Hello,

We build pressure washers, misting lines and reverse osmosis units, and need a triplex plunger pump of our own. We expect to use 3,000 a year. It should deliver at least 65 l/min of fresh water at 75 bar, up to 50 °C, eight hours a day. Supply pressure is at most 4.8 bar. Our relief valve may let the outlet rise a tenth above working pressure.

It is driven through a flexible coupling by a 15 kW motor at 1,180 rpm. Our coupling hubs need a 30 mm shaft end, 58 mm long, with an 8 mm key. Machines are built left- and right-handed, so one pump must accept the motor and the pipes on either side. Supply is 1 inch NPT and delivery 3/4 inch NPT.

Most machines have four M10 floor bolts, 219 mm apart along the plungers and 154 mm across, with the motor shaft 145 mm above the floor. We need 15 mm of shift either way along the plungers to line up the coupling. Other machines hold the pump from below with four M8 screws on 170 x 88 mm, with the shaft 90 mm up.

The space is 450 mm along the plungers, 370 mm along the shaft and 265 mm high. One fitter lifts the pump in, so it may weigh 25 kg dry at most.

Our service people must be able to change valves and water seals on site without draining the oil. A worn water seal must not put water in the oil, and the leak should show outside.

The factory cost should stay under 450 euros. A metalworking and moulding shop will build the pump by hand. It can harden finished steel parts but can't heat-treat raw castings or forgings, and its taps cut parallel threads only.

Regards,
Purchasing

**Design reasoning**

**Flow and force**

The relief valve lets 75 bar rise to about 83, so the pump is sized at 83 bar. At 1,180 rpm, 65 l/min needs 55 cm³ a turn before losses. Three plungers of 30 mm bore and 30 mm stroke sweep 63.6 cm³, or 75 l/min. I expect about 73 of that at the outlet.

A 25 mm plunger would cut the force but need a 43 mm stroke, and its mean seal speed would rise from 1.2 to 1.7 m/s. That is poor for seals that run all day. A 36 mm plunger would raise the force by 44%. At 30 mm the force is 707 mm² x 8.3 MPa = 5.9 kN.

The three overlapping pushes add up to about one plunger at full throw: 5.9 kN x 15 mm = 88 N m. With friction I allow 102 N m, which is 12.6 kW at this speed and within the motor's 15.

**A drive that accepts either hand**

A wobble plate with plungers in a circle would be compact, but its shaft leaves at one end only and the plungers need return springs. A crankshaft passes right through the case and returns the plungers itself. Both its ends carry the 30 x 58 mm seat and a keyway, and a nylon protector covers the unused one.

The throws stand 120 degrees apart at a pitch of 45 mm, which leaves 5 mm of metal between the 40 mm seal bores. With the middle and one outer plunger pushing, the far bearing carries 4.2 kN at 78 mm from the middle. That bends the 40 mm crank pin at 52 MPa. The crankshaft is 42CrMo4, drop-forged and bought quenched and tempered, since the shop can't treat a raw forging. The shop turns it, induction-hardens it and grinds it.

Two 30207 taper roller bearings sit in identical covers. Aluminium grows more than steel: 174.5 mm x 9.5 millionths x 50 K opens the end play by 0.08 mm. The play is therefore set to 0 to 0.05 mm cold, with shims of 0.25 and 0.05 mm.

**Keeping side thrust off the ceramic**

The connecting rods are 100 mm between centres and lean at most 8.6 degrees, which gives 0.9 kN of side thrust. At 70 mm the thrust would be 1.3 kN, to save length that the space doesn't require. A 38 mm crosshead, 44 mm long, takes the thrust at 0.5 MPa in the case's own bore, so the bought alumina plunger is pushed only along its axis.

The rods are die-cast A380 and run directly on the crank pins. The pressure there is 5.9 kN / (40 x 20 mm) = 7.4 MPa. Steel rods with bearing shells would last longer but work against the 450 euros.

**A case one fitter can lift**

An iron case with the same walls would weigh 2.7 times as much and take the pump past 25 kg. I choose A356 aluminium with walls of about 5 mm, gravity die-cast and bought in the T6 condition, because the crossheads rub on it and the shop can't age castings. Slides form the oil room, the front well and the bearing bosses, and all these faces have draft. The seats carry stock for milling.

The feet have the M8 pattern at 90 mm. For the floor bolts, two 3 mm steel rails with pressed gussets bring the shaft to 145 mm. Their 52 mm slots allow about 20 mm of shift either way.

**A head that opens for service**

One block would avoid a joint under pressure, but the inlet valves would then need three more plugs. I split the head into two manifolds. The inlet manifold holds the seals. The discharge manifold holds all six valves, with the inlet valves facing the joint and the discharge valves upright under three plugs. One 18 mm hole drilled from above joins each discharge valve, chamber and inlet valve, and trapped air rises out through the top.

Brass spacers with two O-rings bridge the joint. With two chambers under pressure, their 40 and 32 mm bores push the manifold off with 34 kN, or 3.4 kN on average for each of ten M10 screws.

Both manifolds are hot-forged brass. Aluminium would corrode in running water, and milling them from solid would waste costly metal at 3,000 a year. Each gallery runs straight through between two opposite ports, so either side can be piped. The shop has no taper taps, so the NPT threads are single-point cut on the lathe.

**Two seals, a dry gap and the oil**

The high-pressure seal faces the chamber. Behind it a second seal holds back only supply water, which a 4 mm hole leads between the two to cool them and carry seepage back. The seals span 26 mm. With 30 mm of stroke that makes 56, so a 65 mm plunger never leaves either one.

What passes the second seal drips through the windows of a moulded acetal retainer and out under the case. A stainless slinger on the rod stops water creeping towards the oil seal.

**Six equal valves**

Each valve is a stainless seat, disc and spring under a snapped-on acetal cage. The flow from one plunger peaks at 1.3 l/s. Through the 20 mm bore that is 4.2 m/s, and past the disc at 3.5 mm lift it is 6 m/s.

**Order of assembly**

1. Pin the rods to the crossheads and slide them in from the rear, fully forward.
2. Pass the crankshaft through a side bore, then fit bearings, shims and covers, and set the play.
3. Bolt each cap to its own rod and close the rear cover.
4. Fit oil seals, slingers, plungers and retainers, then the inlet manifold with its seals.
5. Add the spacers, the loaded discharge manifold and the plugs.
6. Add rails, filler cap and protectors, fill with oil and test.

**Check against the brief**

- Flow: 75 l/min swept against 65. Delivered flow is to be tested.
- Pressure: sized at 83 bar. Proof and endurance at eight hours a day are to be tested.
- Water at 50 °C and 4.8 bar supply: to be tested with the nitrile seals.
- Motor: met, 12.6 of 15 kW.
- Shaft ends (30 x 58 mm, 8 mm key), ports (1 and 3/4 inch NPT) and both mountings (219 x 154 mm at 145 high, 170 x 88 mm at 90): met, for either hand. Shift: met, about 20 mm against 15.
- Space: met, about 402 x 335 x 238 mm over rails, protector and plugs, against 450 x 370 x 265. Shifting 15 mm either way takes up 432 of the 450.
- Mass: estimated at 22.2 kg dry, to be weighed.
- Service: met. Both manifolds come off with the oil seals still in place.
- Leaks: there is a drained gap before the oil seal. Keeping the oil dry is to be tested.
- Cost: not costed, so the 450 euros aren't shown. Parts and labour must be priced before release. Forged manifolds, rods without shells, equal covers and equal valves help to keep the cost down.

Weak spots still open:

- The small ends carry 20 MPa on plain cast alloy, so their wear needs the endurance test, and bronze bushes if it fails.
- The crosshead pin may be only 0.010 mm tight, and nothing else holds it. The stainless crosshead grows more than the pin, so the grip left when hot must be worked out, or a lock added.
- Lathe-cut ports are slow to make; their time must go into the costing.
- The filler protector holds by a ramped 0.3 mm bead, so that a hand can pull it off; a hard knock may do so too. If a trial shows that, the bead must be deeper.
- Rails, manifolds, case and rear cover have sharp edges that must be deburred.

design.py (build123d, millimetres) builds the pieces and their assembly, and ends with product, the parts list, where each made piece names the folder of its shop programs. Part 1 of 2:

FILE: design.py
"""Triplex plunger pump: bore and stroke 30 x 30, 73 l/min at 1,180 rpm, 83 bar."""
import math
from functools import cache

from build123d import *


# The pump's own frame: origin in the middle of the crankshaft, x along it, y up, z toward the head.
SHAFT_HEIGHT = 145
PUMP = Location(Plane.XZ) * Pos(0, SHAFT_HEIGHT, 0)
SIDE = Plane.ZY  # sketches in (z, y)
PLAN = Plane.ZX  # sketches in (z, x), looking down
PITCH = 45
ROW = (-PITCH, 0, PITCH)
AXES, CENTRE = [(x, 0) for x in ROW], [(0, 0)]
CAST_STOCK, CASE_STOCK, FORGE_STOCK, MOUTH_R = 0.6, 1.2, 1, 1
TAP_DRILL = {6: 5, 8: 6.8, 10: 8.5}  # a tapped hole is (thread, its depth, drilled depth)

# Crank drive
THROW, PHASES, POSE = 15, (120, 0, -120), 120
CRANK_PIN_D, CRANK_PIN_W, CRANK_FILLET = 40, 25.4, 2
JOURNAL_D, JOURNAL_FIT, WEB_END, JOURNAL_END = 35, 35.025, 69, 107  # m6
JOURNAL_FILLET, TRACK_D = 1.2, 34.9  # the seal's track is 35 h11, so that the bearing passes it untouched
SHAFT_D, SHAFT_END = 30, 165
INNER_WEB_D, INNER_WEB_OFFSET, OUTER_WEB_D, OUTER_WEB_OFFSET = 74, 4, 61, 8.5
KEY_W, KEY_H, KEY_L, KEYWAY_W, KEYWAY_DEPTH, KEYWAY_L = 8, 7, 40, 7.96, 4, 54  # DIN 6885, P9
END_TAP = (8, 16, 19)
BEARING_D, CUP_SEAT_D, BEARING_W, CUP_W, CONE_W = 72, 71.96, 18.25, 15, 17  # taper roller bearing 30207, in N7
CUP_SHOULDER_D, CAGE_ROOM = 63, 3  # the 30207's abutment: room for its cage, and for a puller behind its cup
SHAFT_SEAL_D, SEAL_W = 52, 7  # DIN 3760, 35 x 52 x 7
ROD_L, BIG_END_D, BIG_END_W, SMALL_END_D, SMALL_END_W = 100, 52, 25, 26, 18
PIN_D, PIN_L, PIN_BORE = 16.04, 34, 16  # s6 in H7
BIG_BORE, SMALL_BORE, BIG_CHAMFER = CRANK_PIN_D + 0.06, PIN_D + 0.04, CRANK_FILLET + 0.5
VEE_H, VEE_HALF, VEE_CREST, VEE_ROOT_R, SPLIT_RELIEF = 4, 7, 2.5, 5, 0.3  # the vee that locates the cap
ROD_BOLTS, ROD_LUG, CAP_LUG, LUG_W = (-27, 27), 15, 16, 16
FIN_X, FIN_L, FIN_T, FIN_REACH = 8.5, 8, 7, 42.5  # fins that splash the oil, and by which the big end is held for boring
CAP_HOLE_D, CAP_SPOT_D, OIL_HOLE_D = 8.4, 18.5, 4
GUIDE_D, CROSSHEAD_D, CROSSHEAD_BACK, CROSSHEAD_FRONT = 38, 37.94, -20, 24  # from the pin
POCKET_W, POCKET_H, POCKET_R, POCKET_END = SMALL_END_W + 0.4, 31, 5.5, 15
BREATHERS, BREATHER_D = [(x, y) for x in (-3.5, 3.5) for y in (-12.6, 12.6)], 5.5  # they vent the room between crosshead and oil seal
STEM_D, STEM_END, SPIGOT_D, SPIGOT_L, STEM_TAP = 20, 72, 12, 10, (6, 18, 21)
SLINGER_D, SLINGER_BORE, SLINGER_T, SEAL_WASHER = 33, 12.2, 1, (30, 41.6)
PLUNGER_D, PLUNGER_L, BOLT_RECESS_D, BOLT_RECESS = 30, 65, 17, 5

# Crankcase
CASE_REAR, CASE_FRONT, CASE_WALL = -60, 192, 5
ROOF = ((CASE_REAR, 70), (66, 61), (CASE_FRONT, 42))
BELLY = ((CASE_REAR, -70), (66, -59), (CASE_FRONT, -37))
REAR_HALF, FRONT_HALF, CASE_EDGE = 73, 71.5, 6
ROOM_HALF, ROOM_CORNER, ROOM_END = 67, 115, 157  # the corner is cut along x + y
GUIDE_MOUTH, OIL_SEAL_Z, WASHER_Z, WELL_FLOOR = 76, 145.5, 153, 161
OIL_SEAL_D, OIL_SEAL_LEAD, WASHER_SEAT_D = 40, 1, 42
BOSS_D, BOSS_FACE, BOSS_BORE, COVER_PCD = 118, 89, 86, 102
COVER_HOLES = [(COVER_PCD / 2 * math.cos(k * math.pi / 4), COVER_PCD / 2 * math.sin(k * math.pi / 4)) for k in range(8)]
COVER_TAP = (8, 14, 16.5)
EAR_HALF, EAR_H, EAR_BACK = 89, 33, 166
PAD_Z, PAD_H, PAD_HALF = 113, 40, 74.5
FLANGE_HOLES, FLANGE_TAP = [(x, y) for x in (-78, 78) for y in (-24, 24)], (10, 19, 22)
DOWELS, DOWEL_D, DOWEL_L, DOWEL_OUT = [(-81, 0), (81, 0)], 5, 20, 6
REAR_HOLES, REAR_TAP = [(x, y) for x in (-65, 65) for y in (-63, 63)], (6, 15.5, 18)
FILLER_Z, FILLER_TOP, FILLER_NECK_D, FILLER_THREAD, FILLER_RING_SEAT = 140, 60, 45, 33, (35, 3.5)  # M33 x 1.5 thread and seat
FOOT_Y, FOOT_HALF, FOOT_W, FOOT_L, FEET_Z, SKIRT_Y, RAIL_SEAT_TOP = -90, 53, 18, 37, (-28, 140.5), -72, -70.5
FOOT_HOLES, FOOT_TAP = [(z, x) for z in (-20, 150) for x in (-44, 44)], (8, 18, 21)
CROSS_HOLES, BOLT_HOLE_D = [(-35, -80), (135, -80)], 11
STRUTS, STRUT_T = [z + side * 9 for z, _ in CROSS_HOLES for side in (-1, 1)], 4
EARTH_HOLE, EARTH_D = (112, -66), 4.9

# Covers and protectors
COVER_FACE, HUB_D, HUB_END, HUB_STEP_D, COVER_HOLE_D = 94, 60, 103, 66, 9
SHIM_T, FINE_SHIM_T = 0.25, 0.05  # none to two of each under a cover set the end play to 0 to 0.05
SHIM_INSIDE, SHIM_OUTSIDE, SHIM_GAP = BOSS_BORE / 2 + 0.5, BOSS_D / 2 - 0.5, 1
SPIGOT_END, COVER_GROOVE, SEAL_FLOOR, COVER_MOUTH_D = 71, 80, 99.5, 40
LID_T, LID_BOSS_H, LID_WALL, LID_HOLE_D, LID_GROOVE = 6, 9, 3.5, 6.6, (2.2, 2.7, 1.5)  # groove: offset, width, depth
GLASS_FACE, DRAIN_FACE, DRAIN_Y = 26, 15, -55
GLASS_THREAD, DRAIN_THREAD = 26.44, 13.16  # G3/4 and G1/4
LID_PORTS = ((0, GLASS_THREAD, GLASS_FACE), (DRAIN_Y, DRAIN_THREAD, DRAIN_FACE))
GUARD_L, GUARD_TIP_D, GUARD_ROOT_D, GUARD_COLLAR_D, GUARD_EAR_T, GUARD_EAR_W = 76, 40, 48, 56, 7, 19
GUARD_HOLE = (10.8, 12.8, 4.5)  # oblong, to leave an even wall under the washer
CAP_AF, CAP_PLATE, CAP_H, CAP_STEM, CAP_BORE, CAP_RELIEF = 48, 3, 10, 14, 26, FILLER_RING_SEAT[1]
HOOK_D, HOOK_Z, HOOK_T, BEAD_D, SOCKET_D = 16.6, 7, 2.4, 16, 16.5
HOOK_RAMP = 1 / math.tan(math.radians(30))  # rise of the ramp that lets the hood go
HOOD_AF, HOOD_H, HOOD_CROWN, HOOD_TURN = 53, 23.5, 130, 34
FOAM_D, FOAM_BORE, FOAM_H = 38, 20, 10

# Head
JOINT, FLANGE_FRONT, FLANGE_SEAT, HEAD_FRONT, SCREW_SEAT = 232, 201.5, 200.5, 268.5, 266.7
FEED_Y, FEED_D, FEED_GROOVE = -49, 22, (34.6, 40.2, 1.55)  # bore and groove
FEEDS = [(x, FEED_Y) for x in ROW]
FLANGE_H, PLUNGER_LOBE_D, VALVE_LOBE_D, WAIST_W = 35, 54, 52, 128
RISER_FRONT, RISER_VALLEY, PLUNGER_LOBE_FRONT, VALVE_LOBE_FRONT = 265.5, 259.5, 248, 260
DOME_D, DOME_EDGE, CUSHION_D, CUSHION_EDGE, NUB_D, NUB_H = 46, 13, 48, 8, 16, 5.5
INNER_SCREWS = [(x * PITCH / 2, y * PITCH / 2) for x in (-1, 1) for y in (-1, 1)]
SIDE_SCREWS = [(-77, 0), (77, 0)]
LOW_SCREWS = [(x, -79) for x in (-61.5, -PITCH / 2, PITCH / 2, 61.5)]
HEAD_SCREWS, HEAD_TAP, SPOT_D, HEAD_SPOT_D = INNER_SCREWS + SIDE_SCREWS + LOW_SCREWS, (10, 23, 25.5), 18, 20
SCREW_BOSS_R, CORNER_BOSS_TURN = 9.5, 40
INLET_AT, INLET_BOSS_D, INLET_FACE, INLET_GALLERY_D = (209, -55), 42, 90, 24
NPT_TAPER, NPT_TURNS = 1 / 16, 9  # on the diameter, ASME B1.20.1
NPT_HEIGHT, NPT_FLAT, NPT_CREST = 0.8, 0.04, 0.04  # in pitches: the thread's height, its root flat, and what its crests may lack
INLET_PORT = (33.23, 2.209, 23)  # 1-11.5 NPT: major diameter at the face, pitch, depth of the taper bore
OUTLET_AT, OUTLET_BOSS_D, OUTLET_FACE, OUTLET_GALLERY_D = (241, 51), 39, 82.5, 17
OUTLET_PORT = (26.57, 1.814, 19)  # 3/4-14 NPT
TOWER_Z, TOWER_D, TOWER_TOP, TOWER_FOOT, TOWER_CORNER, TOWER_DRAFT = 253, 48, 74.5, 32, 14, 2
TOWERS = [(TOWER_Z, x) for x in ROW]
PACKING_D, LOW_SEAL_FLOOR, HIGH_SEAL_Z, SPACER_Z, SPACER_L, SPACER_BORE = 40, 201.5, 213, 221, 20, 31
LANTERN_D, LANTERN_END, THROAT_D, CHAMBER_D, CHAMBER_END, RISER_D, RISER_END = 33, 209, 30.5, 32, 255.5, 18, -36
COOLING_Y, COOLING_ANGLE, COOLING_D, COOLING_L = -56, 56, 4, 51
LINK_Y, LINK_Z, LINK_D, LINK_W, LINK_REACH = 3, 204.5, 25, 2.5, 11
RETAINER_END = CASE_FRONT + 2
RETAINER_PARTING = WELL_FLOOR + 2 - WASHER_Z - SLINGER_T  # its widest place and its gate stand clear of the case
JOINT_TOP, FLANGE_BOTTOM = 35, -41  # where the milled faces end
PLUG_THREAD, PLUG_REACH, PLUG_NECK_D, PLUG_RING_SEAT = 36, 15, 33.8, (38, 3.5)  # M36 x 1.5
PLUG_TAP = (PLUG_THREAD, 17.5), (34.5, 34)
COLLAR_D, COLLAR_H, PLUG_AF, PLUG_H, PLUG_TURN = 44, 7, 32, 18.5, 50

# Valves
VALVE_D, SEAT_BORE, SEAT_STEP_D, SEAT_STEP, SEAT_H, SEAT_GROOVES = 32, 20, 24.6, 6, 9, (1.6,)
SEAT_NECK_D, SEAT_NECK_TOP, NIB_W, BARB = 23.6, SEAT_STEP + 1.6, 5, 0.4
DISC_D, DISC_T, DISC_PIP, LIFT = 23.6, 3, (5, 1.5), 3.5
CAGE_ROOF, CAGE_TOP, NOSE_H, NOSE_RECESS = 24, 26.5, 3, (10.5, 3)
WASHER_BORE, WASHER_D, WASHER_T, WASHER_GAP = 10.2, 16, 0.2, 0.8  # the wave washer is 1.23 high when free, and takes up the stack's tolerances
SPRING_D, SPRING_WIRE, SPRING_L, SPRING_FREE = 10.4, 0.8, CAGE_ROOF - SEAT_H - DISC_T, 17
VALVE_H = CAGE_TOP + WASHER_GAP
SEAT_Y = TOWER_TOP - PLUG_REACH - VALVE_H
GROOVE_W, GROOVE_DEPTH, SPACER_GROOVES = 2.7, 1.6, (4, 14)  # for 2 mm cord

# Rails
RAIL_L, RAIL_H, RAIL_W, RAIL_T, RAIL_BEND, RAIL_MIDDLE, RAIL_CORNER = 300, 74, 40, 3, 3, 25, 18
RAIL_HOLES = [side * x for x in (15, 60, 110) for side in (-1, 1)]
RAIL_HOLE_Z, RAIL_BOLT = SHAFT_HEIGHT + CROSS_HOLES[0][1], (9.525, 127, 14.3, 6)  # 3/8-16 UNC x 5
SLOT_L, SLOT_X, SLOT_Y = 52, 109.5, 24  # the floor bolts stand on 219 x 154
GUSSET_X, GUSSET_H, GUSSET_W = 60, 26, 19

UP, DOWN = (Align.CENTER, Align.CENTER, Align.MIN), (Align.CENTER, Align.CENTER, Align.MAX)


def turned(*profile):
    """A round body about z, through points (diameter, z) or (diameter, z, corner radius)."""
    with BuildPart() as part:
        with BuildSketch(Plane.XZ) as section:
            Polygon(*[(p[0] / 2, p[1]) for p in profile], align=None)
            for d, z, radius in (p for p in profile if len(p) == 3):
                fillet(section.vertices().sort_by_distance((d / 2, z, 0))[0], radius)
        revolve(axis=Axis.Z)
    return part.part


def ring(bore, outside, start, end):
    return turned((bore, start), (outside, start), (outside, end), (bore, end))


def rounded(width, height, corner, at=(0, 0)):
    with BuildSketch() as sketch:
        with Locations(at):
            RectangleRounded(width, height, corner) if corner else Rectangle(width, height)
    return sketch.sketch


def hexagon(across_flats, corner=0):
    with BuildSketch() as sketch:
        RegularPolygon(across_flats / 2, 6, major_radius=False)
        if corner:
            fillet(sketch.vertices(), corner)
    return sketch.sketch


def symmetric(*half):
    """An outline that is mirrored about its first axis, through points (u, v) or (u, v, corner radius)."""
    points = [*[(u, -v, *radius) for u, v, *radius in half], *half[::-1]]
    with BuildSketch() as sketch:
        Polygon(*[p[:2] for p in points], align=None)
        for u, v, radius in (p for p in points if len(p) == 3):
            fillet(sketch.vertices().sort_by_distance((u, v, 0))[0], radius)
    return sketch.sketch


def prism(plane, half, *outline):
    """An outline on a plane, drawn out to both sides."""
    with BuildPart() as part:
        with BuildSketch(plane):
            Polygon(*outline, align=None)
        extrude(amount=half, both=True)
    return part.part


def tapered(sketch, plane, length, angle, edge=0):
    """A sketch drawn out from a plane with draft, and rounded at its far edge."""
    pull = plane if length > 0 else -plane
    with BuildPart() as part:
        extrude(plane * sketch, amount=abs(length), dir=pull.z_dir)
        draft(part.faces() - part.faces().filter_by(plane), pull, angle)
        if edge:
            fillet(part.faces().sort_by(Axis(pull.origin, pull.z_dir))[-1].edges(), edge)
    return part.part


def parted(sketch, plane, ahead, behind, angle, edge=0):
    """The same to both sides of a parting plane."""
    return tapered(sketch, plane, ahead, angle, edge) + tapered(sketch, plane, -behind, angle, edge)


def blended(body, feature, radius, beyond=-math.inf):
    """A feature joined to a body, with a fillet on those seams that reach beyond a z."""
    with BuildPart() as part:
        add(body)
        add(feature)
        fillet(sorted((e for e in part.edges(Select.NEW) if e.bounding_box().max.Z > beyond), key=lambda e: tuple(round(v, 2) for v in e.center())), radius)
    return part.part


def creases(part):
    """The edges along which two faces meet at an angle."""
    normals = {}
    for face in part.faces():
        for edge in face.edges():
            normals.setdefault(edge, []).append(face.normal_at(edge @ 0.5))
    return [edge for edge, pair in normals.items() if pair[0].dot(pair[-1]) < 0.98]


def abreast(feature, radius):
    """One feature for each plunger, with a fillet in the valleys between them."""
    with BuildPart() as part:
        with Locations(AXES):
            add(feature)
        fillet([e for e in part.edges() if all(abs(abs((e @ t).X) - PITCH / 2) < 0.01 for t in (0, 0.5, 1))], radius)
    return part.part


def holes(face, points, *steps):
    """Stepped holes into a face of the piece in hand; each step is (diameter, depth)."""
    depths = [0, *(depth for _, depth in steps)]
    tool = turned((0, 0), *[(d, -z) for k, (d, _) in enumerate(steps) for z in depths[k:k + 2]], (0, -depths[-1]))
    with Locations(face), Locations(points):
        add(tool, mode=Mode.SUBTRACT)


def mouths(face, points, d):
    """Rounds the mouths of bores in the piece in hand, so that they don't shave the seals"""
    rim, deep = d + 2.2 * MOUTH_R, -1.1 * MOUTH_R
    with Locations(face), Locations(points):
        add(turned((0, 1), (rim, 1), (rim, 0), (d, 0, MOUTH_R), (d, deep), (0, deep)), mode=Mode.SUBTRACT)


def tapped(thread, depth, drilled):
    return (thread, depth), (TAP_DRILL[thread], drilled)


def front(z):
    return Plane.XY.offset(z)


def back(z):
    return Plane(origin=(0, 0, z), x_dir=(-1, 0, 0), z_dir=(0, 0, -1))


def flanks(half, points=((0, 0),)):
    """The near and the far face at x = -+half, each with its (z, y) points."""
    far = Plane(origin=(half, 0, 0), x_dir=(0, 0, 1), z_dir=(1, 0, 0))
    return (SIDE.offset(half), list(points)), (far, [(z, -y) for z, y in points])


def polar(radius, angle):
    return radius * math.cos(math.radians(angle)), radius * math.sin(math.radians(angle))


def grooves(d, starts):
    """Profile points of O-ring grooves in a diameter."""
    floor = d - 2 * GROOVE_DEPTH
    return [p for z in starts for p in ((d, z), (floor, z), (floor, z + GROOVE_W), (d, z + GROOVE_W))]


# Crankcase

def case_profile(inset):
    """The case as seen from the side, with the stock on its end faces."""
    roof = [(z + k * CASE_STOCK, y - inset) for k, (z, y) in zip((-1, 0, 1), ROOF)]
    belly = [(z + k * CASE_STOCK, y + inset) for k, (z, y) in zip((-1, 0, 1), BELLY)]
    with BuildPart() as part:
        with BuildSketch(SIDE):
            with BuildLine():
                ThreePointArc(*roof)
                ThreePointArc(*belly)
                Line(roof[0], belly[0])
                Line(roof[2], belly[2])
            make_face()
        extrude(amount=BOSS_FACE, both=True)
    return part.part


def opening(grow):
    """The outline of the case's rear opening"""
    high = ROOF[0][1] - CASE_WALL
    quarter = [(ROOM_HALF, ROOM_CORNER - ROOM_HALF), (ROOM_CORNER - high, high)]
    half = quarter + [(-x, y) for x, y in quarter[::-1]]
    with BuildSketch() as sketch:
        Polygon(*half, *[(-x, -y) for x, y in half], align=None)
        fillet(sketch.vertices(), 8)
        offset(amount=grow)
    return sketch.sketch


@cache
def case_room():
    """The oil room round the three crosshead guides, drawn to the rear"""
    with BuildSketch() as guides:
        with Locations(AXES):
            Circle(GUIDE_D / 2 + 5.5)
        with Locations((-REAR_HALF, 0), (REAR_HALF, 0)):
            RectangleRounded(30, 35, 3)
        offset(amount=3)
        offset(amount=-3)
    with BuildPart() as room:
        add(tapered(opening(0.3), front(CASE_REAR - 5), ROOM_END - CASE_REAR + 5, 0.6))
        add(case_profile(CASE_WALL), mode=Mode.INTERSECT)
        add(tapered(guides.sketch, front(ROOM_END + 1), GUIDE_MOUTH - ROOM_END - 1, 1, 1.5), mode=Mode.SUBTRACT)
        fillet([e for e in creases(room.part) if e.bounding_box().max.Z > CASE_REAR + 10], 1.5)
        with Locations(front(GUIDE_MOUTH - 1)), Locations(AXES):
            Cone(GUIDE_D / 2 - 1.1, GUIDE_D / 2 - 2.4, OIL_SEAL_Z - GUIDE_MOUTH + 2, align=UP)
    return room.part


@cache
def case_well():
    """The dry well round the retainers, open below and drawn to the front"""
    face = CASE_FRONT + CASE_STOCK
    with BuildSketch() as well:
        add([rounded(135, 70, 9, (0, 3)), rounded(66, 40, 4, (0, -40))])
        offset(amount=3)
        offset(amount=-3)
    with BuildSketch() as ears:
        RectangleRounded(2 * EAR_HALF - 8, 30, 4)
        with Locations([(x + math.copysign(4, x), y) for x, y in DOWELS]):
            SlotOverall(19, 11, mode=Mode.SUBTRACT)
        offset(amount=-2.5)
        offset(amount=2.5)
    with BuildPart() as part:
        add(tapered(well.sketch, front(face), WELL_FLOOR - face, 1.5, 1))
        add(tapered(ears.sketch, front(face), EAR_BACK + CASE_WALL - face, 2, 1))
        with Locations(front(WELL_FLOOR + 1)), Locations(AXES):
            Cone(OIL_SEAL_D / 2 - 1.7, OIL_SEAL_D / 2 - 1.1, WELL_FLOOR - OIL_SEAL_Z, align=DOWN)
            Cone(WASHER_SEAT_D / 2 - 1.3, WASHER_SEAT_D / 2 - 1.1, WELL_FLOOR - WASHER_Z, align=DOWN)
    return part.part


@cache
def boss_coring():
    """The bore and the pockets of a bearing boss, from its face inward"""
    with BuildPart() as part:
        Cone(BOSS_BORE / 2 - 2, BOSS_BORE / 2 - 1.1, 26, align=DOWN)
        with PolarLocations(COVER_PCD / 2 - 0.4, 8, 22.5):
            add(tapered(rounded(8, 25, 3), Plane.XY, -19, 2.5, 1))
    return part.part


def case_feet():
    """Four feet, joined in pairs by a thin skirt."""
    outer = FOOT_HALF + 0.8
    with BuildSketch() as plan:
        add([rounded(FOOT_L, FOOT_W, 5, (z, outer - FOOT_W / 2)) for z in FEET_Z])
        add(rounded(FEET_Z[1] - FEET_Z[0], 4, 0, (sum(FEET_Z) / 2, outer - 2)))
    with BuildPart() as feet:
        add(tapered(plan.sketch, PLAN.offset(FOOT_Y - CASE_STOCK), 51, -1))
        rear, ahead = FEET_Z[0] + FOOT_L / 2 - 2, FEET_Z[1] - FOOT_L / 2 + 2
        add(prism(SIDE, REAR_HALF, (rear - 0.5, FOOT_Y - 1.5), (ahead + 0.5, FOOT_Y - 1.5), (ahead - 19, SKIRT_Y), (rear + 19, SKIRT_Y)), mode=Mode.SUBTRACT)
        mirror(about=Plane.YZ)
        add([tapered(rounded(STRUT_T, 2 * FOOT_HALF - FOOT_W, 0, (z, 0)), PLAN.offset(FOOT_Y + 2), 48, -1) for z in STRUTS])  # they take the rail bolts' pull
    return feet.part

@cache
def case_outside():
    """The outside, drafted up and down from a parting at the shaft's height."""
    rear, ahead, face, neck = CASE_REAR - 5, CASE_FRONT + 5, BOSS_FACE + CASE_STOCK, FILLER_TOP + CASE_STOCK
    with BuildSketch() as plan:
        Polygon((rear, -REAR_HALF), (ahead, -FRONT_HALF), (ahead, FRONT_HALF), (rear, REAR_HALF), align=None)
    with BuildPart() as ears:
        add(tapered(rounded(ahead - EAR_BACK, 2 * EAR_HALF, 0, ((ahead + EAR_BACK) / 2, 0)), PLAN, EAR_H, 1.5))
        fillet(ears.edges().group_by(Axis.Y)[-1].filter_by(Axis.Z), 9)
        fillet(ears.edges().filter_by(lambda e: e.center().Z < EAR_BACK + 1 and e.center().Y > 1), 3)
        mirror(about=Plane.XZ)
    with BuildPart() as pads:
        add(parted(rounded(90, 2 * PAD_HALF, 0, (PAD_Z + 40, 0)), PLAN, 25, 25, 2))
        add(Part() + [tapered(rounded(86, PAD_H + 8, PAD_H / 2 + 3, (PAD_Z + 39, 0)), face, 6, 45) for face, _ in flanks(PAD_HALF - 5)], mode=Mode.INTERSECT)
    with BuildPart() as case:
        add(parted(plan.sketch, PLAN, 75, 75, 1))
        add(case_profile(0), mode=Mode.INTERSECT)
        fillet([e for e in case.edges() if e.length > 200 and abs(e.center().Y) > 1], CASE_EDGE)
        with Locations([plane for plane, _ in flanks(0)]):
            add(turned((0, 62), (BOSS_D + 13, 62), (BOSS_D + 13, 69.5), (BOSS_D, 73, 6), (BOSS_D, face), (0, face)))
        add([ears.part, pads.part])
        add(parted(rounded(70, 2 * REAR_HALF + 1.4, 3, (PAD_Z - 25, 0)), PLAN, 1.5, 1.5, 8, 0.8))  # rib along the parting
        split(bisect_by=front(CASE_REAR - CASE_STOCK))
        split(bisect_by=front(CASE_FRONT + CASE_STOCK), keep=Keep.BOTTOM)
        add(case_feet())
        add(PLAN * Pos(FILLER_Z, 0) * turned((0, 43), (FILLER_NECK_D + 26, 43), (FILLER_NECK_D + 0.5, 55, 4), (FILLER_NECK_D, neck), (0, neck)))
        add(tapered(rounded(11, 62, 2, (-38, 0)), PLAN.offset(67), 2.8, 10))  # pad for the serial number
    return case.part


def foot_coring():
    """A pocket round each cross hole, up to the belly"""
    sole = PLAN.offset(FOOT_Y - CASE_STOCK)
    with BuildPart() as cores:
        add([tapered(rounded(17, 10, 3, (z, x)), sole, 50, 1.5) for z, _ in CROSS_HOLES for x in (-44, 44)])
        add(case_profile(0.5), mode=Mode.SUBTRACT)
    return cores.part


def filler_coring():
    top = FILLER_TOP + CASE_STOCK
    return PLAN * Pos(FILLER_Z, 0) * turned((0, 38), (FILLER_THREAD - 5.4, 38), (FILLER_THREAD - 3.8, top), (0, top))


@cache
def cast_crankcase():
    with BuildPart() as case:
        add(case_outside())
        add([case_room(), case_well(), foot_coring(), filler_coring(), *(face * boss_coring() for face, _ in flanks(BOSS_FACE + CASE_STOCK))], mode=Mode.SUBTRACT)
    return case.part


def make_crankcase():
    with BuildPart() as case:
        add(cast_crankcase())
        with Locations((0, FOOT_Y, (CASE_REAR + CASE_FRONT) / 2)):
            Box(200, 200, CASE_FRONT - CASE_REAR, align=(Align.CENTER, Align.MIN, Align.CENTER), mode=Mode.INTERSECT)
        for face, points in flanks(FOOT_HALF, [(sum(FEET_Z) / 2, FOOT_Y)]):
            with Locations(face), Locations(points):
                Box(220, 2 * (RAIL_SEAT_TOP - FOOT_Y), 3, align=UP, mode=Mode.SUBTRACT)
        for face, points in flanks(BOSS_FACE, COVER_HOLES):
            holes(face.offset(2), CENTRE, (BOSS_D + 2, 2), (BOSS_BORE, 27))
            mouths(face, CENTRE, BOSS_BORE)
            holes(face, points, *tapped(*COVER_TAP))
        holes(SIDE.offset(FOOT_HALF + 2), CROSS_HOLES, (BOLT_HOLE_D, 2 * FOOT_HALF + 4))
        holes(SIDE.offset(FOOT_HALF + 2), [EARTH_HOLE], (EARTH_D, 2 * FOOT_HALF + 4))
        holes(front(WELL_FLOOR), AXES, (WASHER_SEAT_D, WELL_FLOOR - WASHER_Z), (OIL_SEAL_D, WELL_FLOOR - OIL_SEAL_Z), (GUIDE_D, WELL_FLOOR + 1 - GUIDE_MOUTH))
        with Locations(front(WASHER_Z)), Locations(AXES):
            Cone(OIL_SEAL_D / 2, OIL_SEAL_D / 2 + OIL_SEAL_LEAD * math.tan(math.radians(30)), OIL_SEAL_LEAD, align=DOWN, mode=Mode.SUBTRACT)
        holes(front(CASE_FRONT), FLANGE_HOLES, *tapped(*FLANGE_TAP))
        holes(front(CASE_FRONT), DOWELS, (DOWEL_D, DOWEL_L - DOWEL_OUT))
        holes(back(CASE_REAR), REAR_HOLES, *tapped(*REAR_TAP))
        holes(Plane(origin=(0, FOOT_Y, 0), x_dir=(0, 0, 1), z_dir=(0, -1, 0)), FOOT_HOLES, *tapped(*FOOT_TAP))
        holes(PLAN.offset(FILLER_TOP + 2), [(FILLER_Z, 0)], (FILLER_NECK_D + 2, 2), (FILLER_RING_SEAT[0], FILLER_RING_SEAT[1] + 2), (FILLER_THREAD, 24))
        mouths(PLAN.offset(FILLER_TOP), [(FILLER_Z, 0)], FILLER_RING_SEAT[0])
    return case.part


# Covers and protectors; the bearing cover's z counts from the middle of the pump

COVER_SEAT, CUP_FLOOR, SPIGOT_OD = BOSS_FACE + SHIM_T + FINE_SHIM_T, WEB_END + BEARING_W, BOSS_BORE - 0.05
CAGE_FLOOR = CUP_FLOOR + CAGE_ROOM
COVER_OUTSIDE = [(BOSS_D, COVER_SEAT), (BOSS_D - 0.3, COVER_FACE, 1.5), (HUB_STEP_D, COVER_FACE), (HUB_STEP_D - 0.3, COVER_FACE + 2.5, 1.2),
                 (HUB_D + 0.4, COVER_FACE + 2.5, 1), (HUB_D, HUB_END, 2), (COVER_MOUTH_D + 0.4, HUB_END), (COVER_MOUTH_D, SEAL_FLOOR)]
COVER_BORE = [(SHAFT_SEAL_D, SEAL_FLOOR), (SHAFT_SEAL_D, CAGE_FLOOR + 1.5), (SHAFT_SEAL_D + 1, CAGE_FLOOR), (CUP_SHOULDER_D, CAGE_FLOOR), (CUP_SHOULDER_D, CUP_FLOOR),
              (CUP_SEAT_D, CUP_FLOOR), (CUP_SEAT_D, SPIGOT_END + 1), (BEARING_D + 1, SPIGOT_END)]
SPIGOT_PROFILE = [(SPIGOT_OD - 1.4, SPIGOT_END), (SPIGOT_OD, SPIGOT_END + 2), (SPIGOT_OD, COVER_SEAT)]


def make_bearing_cover():
    with BuildPart() as cover:
        add(turned(*COVER_OUTSIDE, *COVER_BORE, *SPIGOT_PROFILE[:2], *grooves(SPIGOT_OD, [COVER_GROOVE]), SPIGOT_PROFILE[2]))
        holes(front(COVER_FACE), COVER_HOLES, (COVER_HOLE_D, 6))
    return cover.part


def make_shim(thickness=SHIM_T):
    """Half a ring, parted between two screws"""
    with BuildPart() as shim:
        with BuildSketch():
            Circle(SHIM_OUTSIDE)
            Circle(SHIM_INSIDE, mode=Mode.SUBTRACT)
            with PolarLocations(COVER_PCD / 2, 8, 22.5):
                Circle(COVER_HOLE_D / 2, mode=Mode.SUBTRACT)
            split(bisect_by=Plane.XZ.offset(-SHIM_GAP), keep=Keep.BOTTOM)
        extrude(amount=thickness)
    return shim.part


def make_fine_shim():
    return make_shim(FINE_SHIM_T)


def lid_pan(inset):
    """The rear cover's pan, deepest under the sight glass"""
    with BuildPart() as pan:
        add(tapered(opening(LID_WALL - 1.5 * inset), Plane.XY, 30, 8))
        add(prism(Plane.YZ, 80, (-80, 0), (80, 0), (80, 10 - inset), (15, 23 - inset), (inset - 32, 26 - inset), (inset - 36, 13 - inset), (-80, 13 - inset)), mode=Mode.INTERSECT)
        fillet([e for e in creases(pan.part) if e.bounding_box().max.Z > 1], 2 if inset else 3)
    return pan.part


@cache
def cast_rear_cover():
    """z counts outward from the joint"""
    with BuildPart() as lid:
        add(tapered(rounded(2 * REAR_HALF - 2, 2 * ROOF[0][1], CASE_EDGE), front(-CAST_STOCK), LID_T + CAST_STOCK, 2, 1.5))
        add(lid_pan(0))
        with Locations(REAR_HOLES):
            add(turned((0, 1), (13.6, 1), (13, LID_BOSS_H, 0.8), (0, LID_BOSS_H)))
            add(turned((0, -CAST_STOCK), (LID_HOLE_D - 0.6, -CAST_STOCK), (LID_HOLE_D - 1.4, LID_BOSS_H), (0, LID_BOSS_H)), mode=Mode.SUBTRACT)
        add(Pos(0, 0, -CAST_STOCK) * lid_pan(LID_WALL - CAST_STOCK), mode=Mode.SUBTRACT)
        for y, thread, face in LID_PORTS:
            with Locations((0, y)):
                add(turned((0, face - 11), (thread + 10, face - 11, 1), (thread + 11, face - 4), (thread + 10.5, face + CAST_STOCK), (0, face + CAST_STOCK)))
                add(turned((0, face - 11), (thread - 2.6, face - 11), (thread - 3.6, face + CAST_STOCK), (0, face + CAST_STOCK)), mode=Mode.SUBTRACT)
    return lid.part


def make_rear_cover():
    middle, width, depth = LID_GROOVE
    with BuildPart() as lid:
        add(cast_rear_cover())
        split(bisect_by=Plane.XY)
        extrude(opening(middle + width / 2) - opening(middle - width / 2), amount=depth, dir=(0, 0, 1), mode=Mode.SUBTRACT)
        holes(front(LID_BOSS_H), REAR_HOLES, (LID_HOLE_D, LID_BOSS_H))
        for y, thread, face in LID_PORTS:
            holes(front(face + 1), [(0, y)], (thread + 12, 1), (thread, 13))
    return lid.part


GUARD_STEP = HUB_END - COVER_FACE + 0.2
GUARD_INSIDE = [(0, GUARD_L - 2), (GUARD_TIP_D - 3.8, GUARD_L - 2, 2), (GUARD_ROOT_D - 3.8, 12.8, 1), (GUARD_COLLAR_D - 4.4, 12.8, 1), (GUARD_COLLAR_D - 4, GUARD_STEP)]


def make_shaft_protector():
    """z counts from the bearing cover's face."""
    collar, pad, tip = GUARD_COLLAR_D / 2, COVER_PCD / 2 - 9, BOSS_D / 2 - 0.5
    with BuildPart() as ears:
        add(tapered(rounded(2 * tip, GUARD_EAR_W, 1.5), Plane.XY, 15, 2))
        add(prism(Plane.XZ, 10, (-tip, 0), (tip, 0), (tip, GUARD_EAR_T), (pad, GUARD_EAR_T), (collar - 2, 14), (2 - collar, 14), (-pad, GUARD_EAR_T), (-tip, GUARD_EAR_T)), mode=Mode.INTERSECT)
        add(tapered(rounded(2 * pad + 1, GUARD_EAR_W - 4, 1), front(15), -15, 2), mode=Mode.SUBTRACT)
    with BuildPart() as ribs:
        add(tapered(rounded(2 * pad + 2, 2.2, 0), Plane.XY, 30, 0.8))
        add(prism(Plane.XZ, 2, (-pad - 0.5, 0), (pad + 0.5, 0), (pad + 0.5, GUARD_EAR_T), (22, 28), (-22, 28), (-pad - 0.5, GUARD_EAR_T)), mode=Mode.INTERSECT)
    with BuildPart() as guard:
        add([ears.part, ribs.part])
        add(turned((0, GUARD_STEP), (GUARD_COLLAR_D, GUARD_STEP), (GUARD_COLLAR_D - 0.4, 15, 2), (GUARD_ROOT_D, 15, 1), (GUARD_TIP_D, GUARD_L, 4), (0, GUARD_L)))
        add(turned(*GUARD_INSIDE, (HUB_STEP_D + 0.5, GUARD_STEP), (HUB_STEP_D + 1.2, 0), (0, 0)), mode=Mode.SUBTRACT)
        with PolarLocations(COVER_PCD / 2 - 0.5, 2):
            add(tapered(rounded(*GUARD_HOLE), Plane.XY, GUARD_EAR_T, 1), mode=Mode.SUBTRACT)
    return guard.part


def cap_vents():
    """Two windows, which leave the ends of the cap's hook standing out over them on a ramp"""
    with BuildPart() as vents:
        add(turned((HOOK_D - 2.9, 0), (HOOK_D + 0.8, 0), (HOOK_D + 0.4, HOOK_Z), (HOOK_D, HOOK_Z), (HOOK_D - 2.6, HOOK_Z - 1.3 * HOOK_RAMP)))
        add(tapered(rounded(CAP_BORE, HOOK_T + 1, 0), Plane.XY, HOOK_Z, 2), mode=Mode.INTERSECT)
    return vents.part


def make_filler_cap():
    """A vented hexagonal dish on a hollow M33 x 1.5 stem; air leaves through the foam and past its round corners"""
    with BuildPart() as hook:
        add(turned((0, 1), (HOOK_D, 1), (HOOK_D, HOOK_Z + 0.6), (HOOK_D - 1.8, CAP_H), (0, CAP_H)))
        add(tapered(rounded(CAP_BORE, HOOK_T, 0), Plane.XY, CAP_H, 1), mode=Mode.INTERSECT)
    with BuildPart() as cap:
        add(tapered(hexagon(CAP_AF, 6), Plane.XY, CAP_H, 0.5))
        add(tapered(hexagon(CAP_AF - 5, 3.5), front(CAP_H), CAP_PLATE - CAP_H, 1, 1), mode=Mode.SUBTRACT)
        add(turned((CAP_BORE, 0), (FILLER_THREAD - 2, 0), (FILLER_THREAD - 2, -CAP_RELIEF), (FILLER_THREAD, -CAP_RELIEF), (FILLER_THREAD, 1 - CAP_STEM), (FILLER_THREAD - 2, -CAP_STEM), (CAP_BORE + 0.5, -CAP_STEM)))
        add(hook.part)
        add(cap_vents(), mode=Mode.SUBTRACT)
    return cap.part


def crowned(across_flats, corner, high, angle, edge):
    """A hexagon under a shallow dome."""
    with BuildPart() as part:
        add(tapered(hexagon(across_flats, corner), Plane.XY, high + 1, angle))
        with Locations((0, 0, high - HOOD_CROWN)):
            Sphere(HOOD_CROWN, rotation=(90, 0, 0), mode=Mode.INTERSECT)
        fillet(part.faces().filter_by(GeomType.SPHERE).edges(), edge)
    return part.part


def make_filler_protector():
    """The cap's hook snaps behind a bead in its socket, which is ramped both ways and strips off the core."""
    crest, groove = (HOOK_Z - HOOK_RAMP * (HOOK_D - d) / 2 for d in (BEAD_D, SOCKET_D))
    rim = HOOK_Z - 2.5
    with BuildPart() as hood:
        add(crowned(HOOD_AF, 3, HOOD_H, 1, 2))
        add(crowned(CAP_AF + 0.4, 1.5, HOOD_H - 2.2, 0.5, 0.8), mode=Mode.SUBTRACT)
        press = CAP_PLATE + 0.7 * FOAM_H
        add(turned((27.8, press), (30.2, press), (30.5, HOOD_H - 2), (27.5, HOOD_H - 2)))  # collar on the foam ring
        add(turned((SOCKET_D, HOOK_Z + 1), (SOCKET_D, groove), (BEAD_D, crest), (BEAD_D, crest - 0.4), (HOOK_D + 0.4, rim),
                   (FOAM_BORE - 0.9, rim), (FOAM_BORE - 0.6, HOOD_H - 2), (BEAD_D - 0.3, HOOD_H - 2), (BEAD_D, CAP_H)))  # socket
    return hood.part


def make_foam_ring():
    return ring(FOAM_BORE, FOAM_D, 0, FOAM_H)


# Crank drive; the crankshaft's axis is z

CRANK_PINS = [(*polar(THROW, phase), -x) for x, phase in zip(ROW, PHASES)]
KEYWAY_FLOOR = SHAFT_D / 2 - KEYWAY_DEPTH
SHAFT_PROFILE = [(SHAFT_D - 2, SHAFT_END), (SHAFT_D, SHAFT_END - 1), (SHAFT_D, JOURNAL_END, 1), (JOURNAL_D - 2.5, JOURNAL_END), (TRACK_D, JOURNAL_END - 3),
                 (TRACK_D, WEB_END + CONE_W + 2), (JOURNAL_FIT, WEB_END + CONE_W), (JOURNAL_FIT, WEB_END, JOURNAL_FILLET), (JOURNAL_D + 3, WEB_END)]
CRANK_PIN_PROFILE = [(CRANK_PIN_D + 5, CRANK_PIN_W / 2), (CRANK_PIN_D, CRANK_PIN_W / 2, CRANK_FILLET), (CRANK_PIN_D, -CRANK_PIN_W / 2, CRANK_FILLET), (CRANK_PIN_D + 5, -CRANK_PIN_W / 2)]


def crank_webs():
    """Each web's centre (x, y), diameter, and from and to along the shaft."""
    a, b, c = CRANK_PINS
    inner = [(*polar(INNER_WEB_OFFSET, phase - 60), INNER_WEB_D, q[2] + CRANK_PIN_W / 2, p[2] - CRANK_PIN_W / 2) for p, q, phase in zip((a, b), (b, c), PHASES)]
    return [(*polar(OUTER_WEB_OFFSET, PHASES[0]), OUTER_WEB_D, a[2] + CRANK_PIN_W / 2, WEB_END), *inner,
            (*polar(OUTER_WEB_OFFSET, PHASES[2]), OUTER_WEB_D, -WEB_END, c[2] - CRANK_PIN_W / 2)]


def make_crankshaft():
    with BuildPart() as crank:
        add(turned((0, SHAFT_END), *SHAFT_PROFILE, (0, WEB_END - 1)))
        with Locations(Location(Plane.YZ.offset(KEYWAY_FLOOR)) * Pos(0, SHAFT_END)):
            add(tapered(rounded(KEYWAY_W, 2 * KEYWAY_L, KEYWAY_W / 2 - 0.001), Plane.XY, 5, 0), mode=Mode.SUBTRACT)
        holes(front(SHAFT_END), CENTRE, *tapped(*END_TAP))
        mirror(about=Plane.XY)
        with Locations(CRANK_PINS):
            add(turned((0, CRANK_PIN_W / 2 + 1), *CRANK_PIN_PROFILE, (0, -CRANK_PIN_W / 2 - 1)))
        for x, y, d, start, stop in crank_webs():
            with Locations((x, y, start)):
                Cylinder(d / 2, stop - start, align=UP)
    return crank.part


def cast_big_end(lug):
    """A whole big end with its two bolt lugs, and its fins toward +x, before it is cored and split."""
    with BuildSketch() as eye:
        Circle(BIG_END_D / 2)
    lugs = parted(rounded(2 * (lug + CAST_STOCK), 2 * (ROD_BOLTS[1] + VEE_HALF), 1.5), Plane.XY, LUG_W / 2, LUG_W / 2, 1.5, 1)
    fins = parted(rounded(FIN_L, 2 * FIN_REACH, 1.5, (FIN_X, 0)), Plane.XY, FIN_T / 2, FIN_T / 2, 1.5, 1)
    with BuildPart() as part:
        add(parted(eye.sketch, Plane.XY, BIG_END_W / 2, BIG_END_W / 2, 1.5))
        add(blended(lugs, fins, 0.8))
    return part.part


def core_eye(x, bore, width, chamfer=0):
    """The cored hole of an eye, in the piece in hand; a big end's chamfers clear the crank's fillets."""
    half = [(bore - 0.8, width / 2 - chamfer - 0.4), (bore + 2 * chamfer, width / 2)] if chamfer else [(bore - 0.8, width / 2)]
    with Locations((x, 0)):
        add(turned((0, -width / 2), *[(d, -z) for d, z in half[::-1]], (bore - 1.6, 0), *half, (0, width / 2)), mode=Mode.SUBTRACT)


def bolt_cores(tip, lug, reach):
    """The two pins that core the bolt holes, on a slide that stands at x = reach."""
    pin = turned((0, tip), (5.2, tip), (6.4, lug + 1), (10, lug + 1), (12, reach), (0, reach))
    with BuildPart() as slide:
        with Locations((reach + 15, 0)):
            Box(30, 80, 20)
        with Locations([(0, y) for y in ROD_BOLTS]):
            add(pin, rotation=(0, 90, 0))
    return slide.part


def split_line(side, *vee):
    """The big end's split as points (x, y): a profile (x, distance from the bolt) across the lug on one side, and a flat across the other."""
    flat = [(0, ROD_BOLTS[0] + distance) for distance in (-VEE_REACH, 0, VEE_REACH)]
    return [(x, side * y) for x, y in flat + [(x, ROD_BOLTS[1] + distance) for x, distance in vee]][::side]


# A ridge on one of the rod's lugs seats on its flanks in a vee of the cap, and the other lugs meet flat: the cap goes back only as it was bored.
VEE_REACH = VEE_HALF + 0.5
VEE_FOOT, VEE_FLAT = VEE_H * (VEE_REACH / VEE_HALF - 1), VEE_HALF * (1 - VEE_CREST / VEE_H)
ROD_SPLIT = split_line(1, (VEE_FOOT, -VEE_REACH), (-VEE_CREST, -VEE_FLAT), (-VEE_CREST, VEE_FLAT), (VEE_FOOT, VEE_REACH))
CAP_SPLIT = split_line(-1, (-VEE_FOOT, -VEE_REACH), (VEE_H, 0), (-VEE_FOOT, VEE_REACH))
SPLIT_RELIEFS = [(0, side * (BIG_BORE / 2 + SPLIT_RELIEF - VEE_ROOT_R)) for side in (-1, 1)]
ROD_CORES, CAP_CORES = (2, ROD_LUG, ROD_L + SMALL_END_D), (VEE_H + 2, CAP_LUG, BIG_END_D / 2 + 10)

def beyond_split(line):
    with BuildSketch() as sketch:
        Polygon(*line, (-50, line[-1][1]), (-50, line[0][1]), align=None)
        if roots := [vertex for vertex in sketch.vertices() if vertex.X > VEE_CREST]:
            fillet(roots, VEE_ROOT_R)
    return sketch.sketch


def cast_split(line):
    """Cuts the piece in hand off at its split, leaving drafted stock."""
    for side in (-1, 1):
        extrude(Pos(-CAST_STOCK - 0.3, 0) * beyond_split(line), amount=BIG_END_W, dir=(0.03, 0, side), mode=Mode.SUBTRACT)


def big_end_seat(line):
    """The split and the half bore of the piece in hand; the bore is relieved at the split, so that no edge scrapes the pin."""
    extrude(beyond_split(line), amount=BIG_END_W, both=True, mode=Mode.SUBTRACT)
    holes(front(BIG_END_W), CENTRE, (BIG_BORE, 2 * BIG_END_W))
    holes(front(BIG_END_W), SPLIT_RELIEFS, (2 * VEE_ROOT_R, 2 * BIG_END_W))


@cache
def cast_connecting_rod():
    with BuildSketch() as shank:
        Polygon((15, -11), (ROD_L, -7.5), (ROD_L, 7.5), (15, 11), align=None)
    with BuildSketch() as flute:
        Polygon((26.6, -6.8), (ROD_L - 14, -4.3), (ROD_L - 14, 4.3), (26.6, 6.8), align=None)
        fillet(flute.vertices(), 3)
    with BuildSketch() as eye:
        with Locations((ROD_L, 0)):
            Circle(SMALL_END_D / 2)
    with BuildPart() as rod:
        add(blended(cast_big_end(ROD_LUG), parted(shank.sketch, Plane.XY, 6.5, 6.5, 2, 1), 0.8))
        add(parted(eye.sketch, Plane.XY, SMALL_END_W / 2, SMALL_END_W / 2, 1.5, 2.5))
        add([tapered(flute.sketch, front(side * 6.5), -side * 4.5, 5, 1) for side in (-1, 1)], mode=Mode.SUBTRACT)
        core_eye(0, BIG_BORE, BIG_END_W, BIG_CHAMFER)
        core_eye(ROD_L, SMALL_BORE, SMALL_END_W)
        add(bolt_cores(*ROD_CORES), mode=Mode.SUBTRACT)
        cast_split(ROD_SPLIT)
    return rod.part


def make_connecting_rod():
    with BuildPart() as rod:
        add(cast_connecting_rod())
        big_end_seat(ROD_SPLIT)
        holes(front(BIG_END_W), [(ROD_L, 0)], (SMALL_BORE, 2 * BIG_END_W))
        holes(SIDE.offset(VEE_CREST), [(0, y) for y in ROD_BOLTS], (8, VEE_CREST + ROD_LUG + 1))
        holes(Plane.YZ.offset(ROD_L + SMALL_END_D / 2), CENTRE, (OIL_HOLE_D, SMALL_END_D / 2))
    return rod.part


@cache
def cast_rod_cap():
    with BuildPart() as cap:
        add(cast_big_end(CAP_LUG))
        core_eye(0, BIG_BORE, BIG_END_W, BIG_CHAMFER)
        add(bolt_cores(*CAP_CORES), mode=Mode.SUBTRACT)
        cast_split(CAP_SPLIT)
    return cap.part


def make_rod_cap():
    """It is bored bolted to its rod, and the two are marked and stay a pair."""
    with BuildPart() as cap:
        add(cast_rod_cap())
        big_end_seat(CAP_SPLIT)
        holes(Plane.YZ.offset(BIG_END_D / 2), [(y, 0) for y in ROD_BOLTS], (CAP_SPOT_D, BIG_END_D / 2 - CAP_LUG), (CAP_HOLE_D, BIG_END_D / 2))
        holes(Plane.YZ.offset(BIG_END_D / 2), CENTRE, (OIL_HOLE_D, BIG_END_D / 2))
    return cap.part


PIN_PROFILE = [(PIN_D - 0.6, -PIN_L / 2), (PIN_D, 1 - PIN_L / 2), (PIN_D, PIN_L / 2 - 1), (PIN_D - 0.6, PIN_L / 2)]
ROD_PROFILE = [(CROSSHEAD_D - 1, CROSSHEAD_BACK), (CROSSHEAD_D, CROSSHEAD_BACK + 0.5), (CROSSHEAD_D, CROSSHEAD_FRONT - 0.5), (CROSSHEAD_D - 1, CROSSHEAD_FRONT),
               (STEM_D, CROSSHEAD_FRONT), (STEM_D, STEM_END - 1.5), (STEM_D - 1, STEM_END), (SPIGOT_D, STEM_END), (SPIGOT_D, STEM_END + SPIGOT_L - 0.5), (SPIGOT_D - 1, STEM_END + SPIGOT_L)]


def make_crosshead_pin():
    return turned((0, -PIN_L / 2), *PIN_PROFILE, (0, PIN_L / 2))


def make_plunger_rod():
    """Crosshead and stem in one; z counts from the pin."""
    with BuildPart() as rod:
        add(turned((0, CROSSHEAD_BACK), *ROD_PROFILE, (0, STEM_END + SPIGOT_L)))
        extrude(front(CROSSHEAD_BACK) * rounded(POCKET_W, POCKET_H, POCKET_R), amount=POCKET_END - CROSSHEAD_BACK, mode=Mode.SUBTRACT)
        holes(SIDE.offset(CROSSHEAD_D), CENTRE, (PIN_BORE, 2 * CROSSHEAD_D))
        holes(front(CROSSHEAD_FRONT), BREATHERS, (BREATHER_D, CROSSHEAD_FRONT - POCKET_END))
        holes(front(STEM_END + SPIGOT_L), CENTRE, *tapped(*STEM_TAP))
    return rod.part


def make_slinger():
    return ring(SLINGER_BORE, SLINGER_D, 0, SLINGER_T)


def make_seal_washer():
    return ring(*SEAL_WASHER, 0, SLINGER_T)


RETAINER_L = RETAINER_END - WASHER_Z - SLINGER_T
RETAINER_INSIDE = [(WASHER_SEAT_D - 5, 0), (PACKING_D - 4.6, RETAINER_L - 2.5, 0.8), (PLUNGER_D + 1, RETAINER_L - 2.5), (PLUNGER_D + 0.8, RETAINER_L)]


def make_seal_retainer():
    """A cup that backs the low-pressure seal; its four windows drain leaks."""
    with BuildPart() as cup:
        add(turned(*RETAINER_INSIDE, (PACKING_D - 0.3, RETAINER_L), (WASHER_SEAT_D - 0.3, RETAINER_PARTING), (WASHER_SEAT_D - 0.6, 0)))
        with PolarLocations(PACKING_D / 2, 4, 45):
            add(tapered(rounded(12, 11, 0), Plane.XY, 26, 2), mode=Mode.SUBTRACT)
    return cup.part


# Manifolds, forged along z

def plunger_lobes():
    with BuildSketch() as sketch:
        with Locations(AXES):
            Circle(PLUNGER_LOBE_D / 2)
        add([rounded(WAIST_W, -FEED_Y, 5, (0, FEED_Y / 2)), rounded(PITCH + 2 * SCREW_BOSS_R, 43, 9, (0, 11.5))])
        offset(amount=6)
        offset(amount=-6)
    return sketch.sketch


def valve_lobes():
    with BuildSketch() as sketch:
        with Locations(FEEDS):
            Circle(VALVE_LOBE_D / 2)
        with Locations([(x, (y + FEED_Y) / 2) for x, y in LOW_SCREWS]):
            Rectangle(2 * SCREW_BOSS_R, FEED_Y - LOW_SCREWS[0][1])
        with Locations(LOW_SCREWS):
            Circle(SCREW_BOSS_R)
        offset(amount=3.5)
        offset(amount=-3.5)
    return sketch.sketch


def side_bosses():
    with BuildSketch() as sketch:
        with Locations([(x - math.copysign(7, x), y) for x, y in SIDE_SCREWS]):
            SlotCenterToCenter(14, 2 * SCREW_BOSS_R)
    return sketch.faces()


def port_barrel(at, d, face):
    """The bosses of two opposite ports, their ends coned for draft."""
    return SIDE * Pos(at) * Rot(0, 0, 180) * turned((0, -face - 3), (d, -face - 0.5, 2), (d, face + 0.5, 2), (0, face + 3))


def port_bore(port):
    """A pipe port before it is threaded: its chamfer and its 1:16 bore, as points (diameter, z) from the face."""
    major, pitch, bored = port
    minor, chamfer = major - 2 * NPT_HEIGHT * pitch, NPT_HEIGHT * pitch + 0.3
    return [(major + 0.4, 0), (minor - NPT_TAPER * chamfer, -chamfer), (minor - NPT_TAPER * bored, -bored)]


def pipe_section(port, angle):
    """The room in a right-hand 60 degree taper thread, cut through its axis at an angle."""
    major, pitch, _ = port
    depth, root, slope = (NPT_HEIGHT - NPT_CREST) * pitch, NPT_FLAT * pitch / 2, math.tan(math.radians(30))
    groove = [(depth, root + depth * slope), (0, root), (0, -root), (depth, -root - depth * slope)]
    levels = [(angle / 360 - k) * pitch for k in range(NPT_TURNS + 1)]
    *teeth, (r, z) = [((major + NPT_TAPER * level) / 2 - deep, level + along) for level in levels for deep, along in groove]
    return Wire.make_polygon([(*polar(radius, angle), height) for radius, height in [(r - 2, teeth[0][1]), *teeth, (r - 2, z - 2 * slope)]])


def ports(at, face, port, gallery):
    """Two opposite taper pipe ports and the gallery between them, in the piece in hand."""
    with BuildPart() as tool:
        add(Rot(0, 0, 90) * turned((0, 5), (50, 5), (50, 0), *port_bore(port), (gallery, -port[2]), (gallery, -face - 1), (0, -face - 1)))
        for start in (0, 180):
            add(Solid.make_loft([pipe_section(port, angle) for angle in range(start, start + 181, 15)]))
    for plane, points in flanks(face, [at]):
        with Locations(plane), Locations(points):
            add(tool.part, mode=Mode.SUBTRACT)


WEB_TOP = Plane(origin=(0, -33.6, INLET_AT[0]), z_dir=(0, 1, 0.06))


@cache
def forged_inlet_manifold():
    face, base, parting = JOINT + FORGE_STOCK, CASE_FRONT - FORGE_STOCK, INLET_AT[0]
    with BuildSketch() as upper:
        add([plunger_lobes(), *side_bosses()])
        offset(amount=3)
        offset(amount=-3)
    flange = tapered(rounded(2 * EAR_HALF + 1, 2 * FLANGE_H, 10), front(base), FLANGE_FRONT - base, 3, 1.5)
    body = blended(flange, tapered(upper.sketch, front(face), FLANGE_FRONT - 3 - face, -1.5), 2, FLANGE_FRONT - 0.5)
    with BuildPart() as lower:
        add(tapered(valve_lobes(), front(face), parting - face, -1.5))
        add(tapered(Sketch() + lower.faces().sort_by(Axis.Z)[0].moved(Pos(0, 0, -parting)), front(parting), -7, 3, 3))
    with BuildPart() as web:  # from flange to barrel
        add(tapered(rounded(2 * EAR_HALF - 6, 20, 0, (0, -37)), front(parting), base - parting, 1.5))
        split(bisect_by=WEB_TOP, keep=Keep.BOTTOM)
        add(tapered(rounded(WAIST_W + 7, 10, 2, (0, -35)), front(FLANGE_FRONT - 3), 20, 1.5))
    with BuildPart() as manifold:
        add([body, web.part])
        add(blended(lower.part, port_barrel(INLET_AT, INLET_BOSS_D, INLET_FACE), 2))
    return manifold.part


def cooling_hole(x):
    """From a feed opening up to the room between the two seals."""
    return Plane(Pos(x, COOLING_Y, JOINT) * Rot(COOLING_ANGLE, 0, 0))


# Slots join those rooms: inlet water runs through from feed to feed, and takes the air along. Each is (its room's x, the way to the next).
LINKS = [(x, side) for x in ROW for side in (-1, 1) if x + side * PITCH in ROW]


def make_inlet_manifold():
    inner, outer, depth = FEED_GROOVE
    with BuildPart() as manifold:
        add(forged_inlet_manifold())
        split(bisect_by=front(JOINT), keep=Keep.BOTTOM)
        with Locations((0, FLANGE_BOTTOM, CASE_FRONT)):
            Box(200, 100, 5, align=(Align.CENTER, Align.MIN, Align.MAX), mode=Mode.SUBTRACT)
        holes(front(JOINT), AXES, (PACKING_D, JOINT - HIGH_SEAL_Z), (THROAT_D, JOINT - LANTERN_END))
        holes(back(CASE_FRONT), AXES, (PACKING_D, LOW_SEAL_FLOOR - CASE_FRONT), (LANTERN_D, LANTERN_END - CASE_FRONT))
        for face in front(JOINT), back(CASE_FRONT):
            mouths(face, AXES, PACKING_D)
        holes(front(JOINT), FEEDS, (FEED_D, JOINT - INLET_AT[0]))
        with Locations(FEEDS):
            add(ring(inner, outer, JOINT - depth, JOINT), mode=Mode.SUBTRACT)
        holes(front(JOINT), HEAD_SCREWS, *tapped(*HEAD_TAP))
        holes(front(JOINT), FLANGE_HOLES, (SPOT_D, JOINT - FLANGE_SEAT), (BOLT_HOLE_D, JOINT - CASE_FRONT))
        holes(back(CASE_FRONT), DOWELS, (DOWEL_D, DOWEL_OUT + 1))
        for x in ROW:
            holes(cooling_hole(x), CENTRE, (COOLING_D, COOLING_L))
        with BuildSketch(front(LINK_Z)), Locations([(x + side * LINK_REACH / 2, LINK_Y) for x, side in LINKS]):
            SlotCenterToCenter(LINK_REACH, LINK_D)
        extrude(amount=LINK_W, mode=Mode.SUBTRACT)
        ports(INLET_AT, INLET_FACE, INLET_PORT, INLET_GALLERY_D)
    return manifold.part
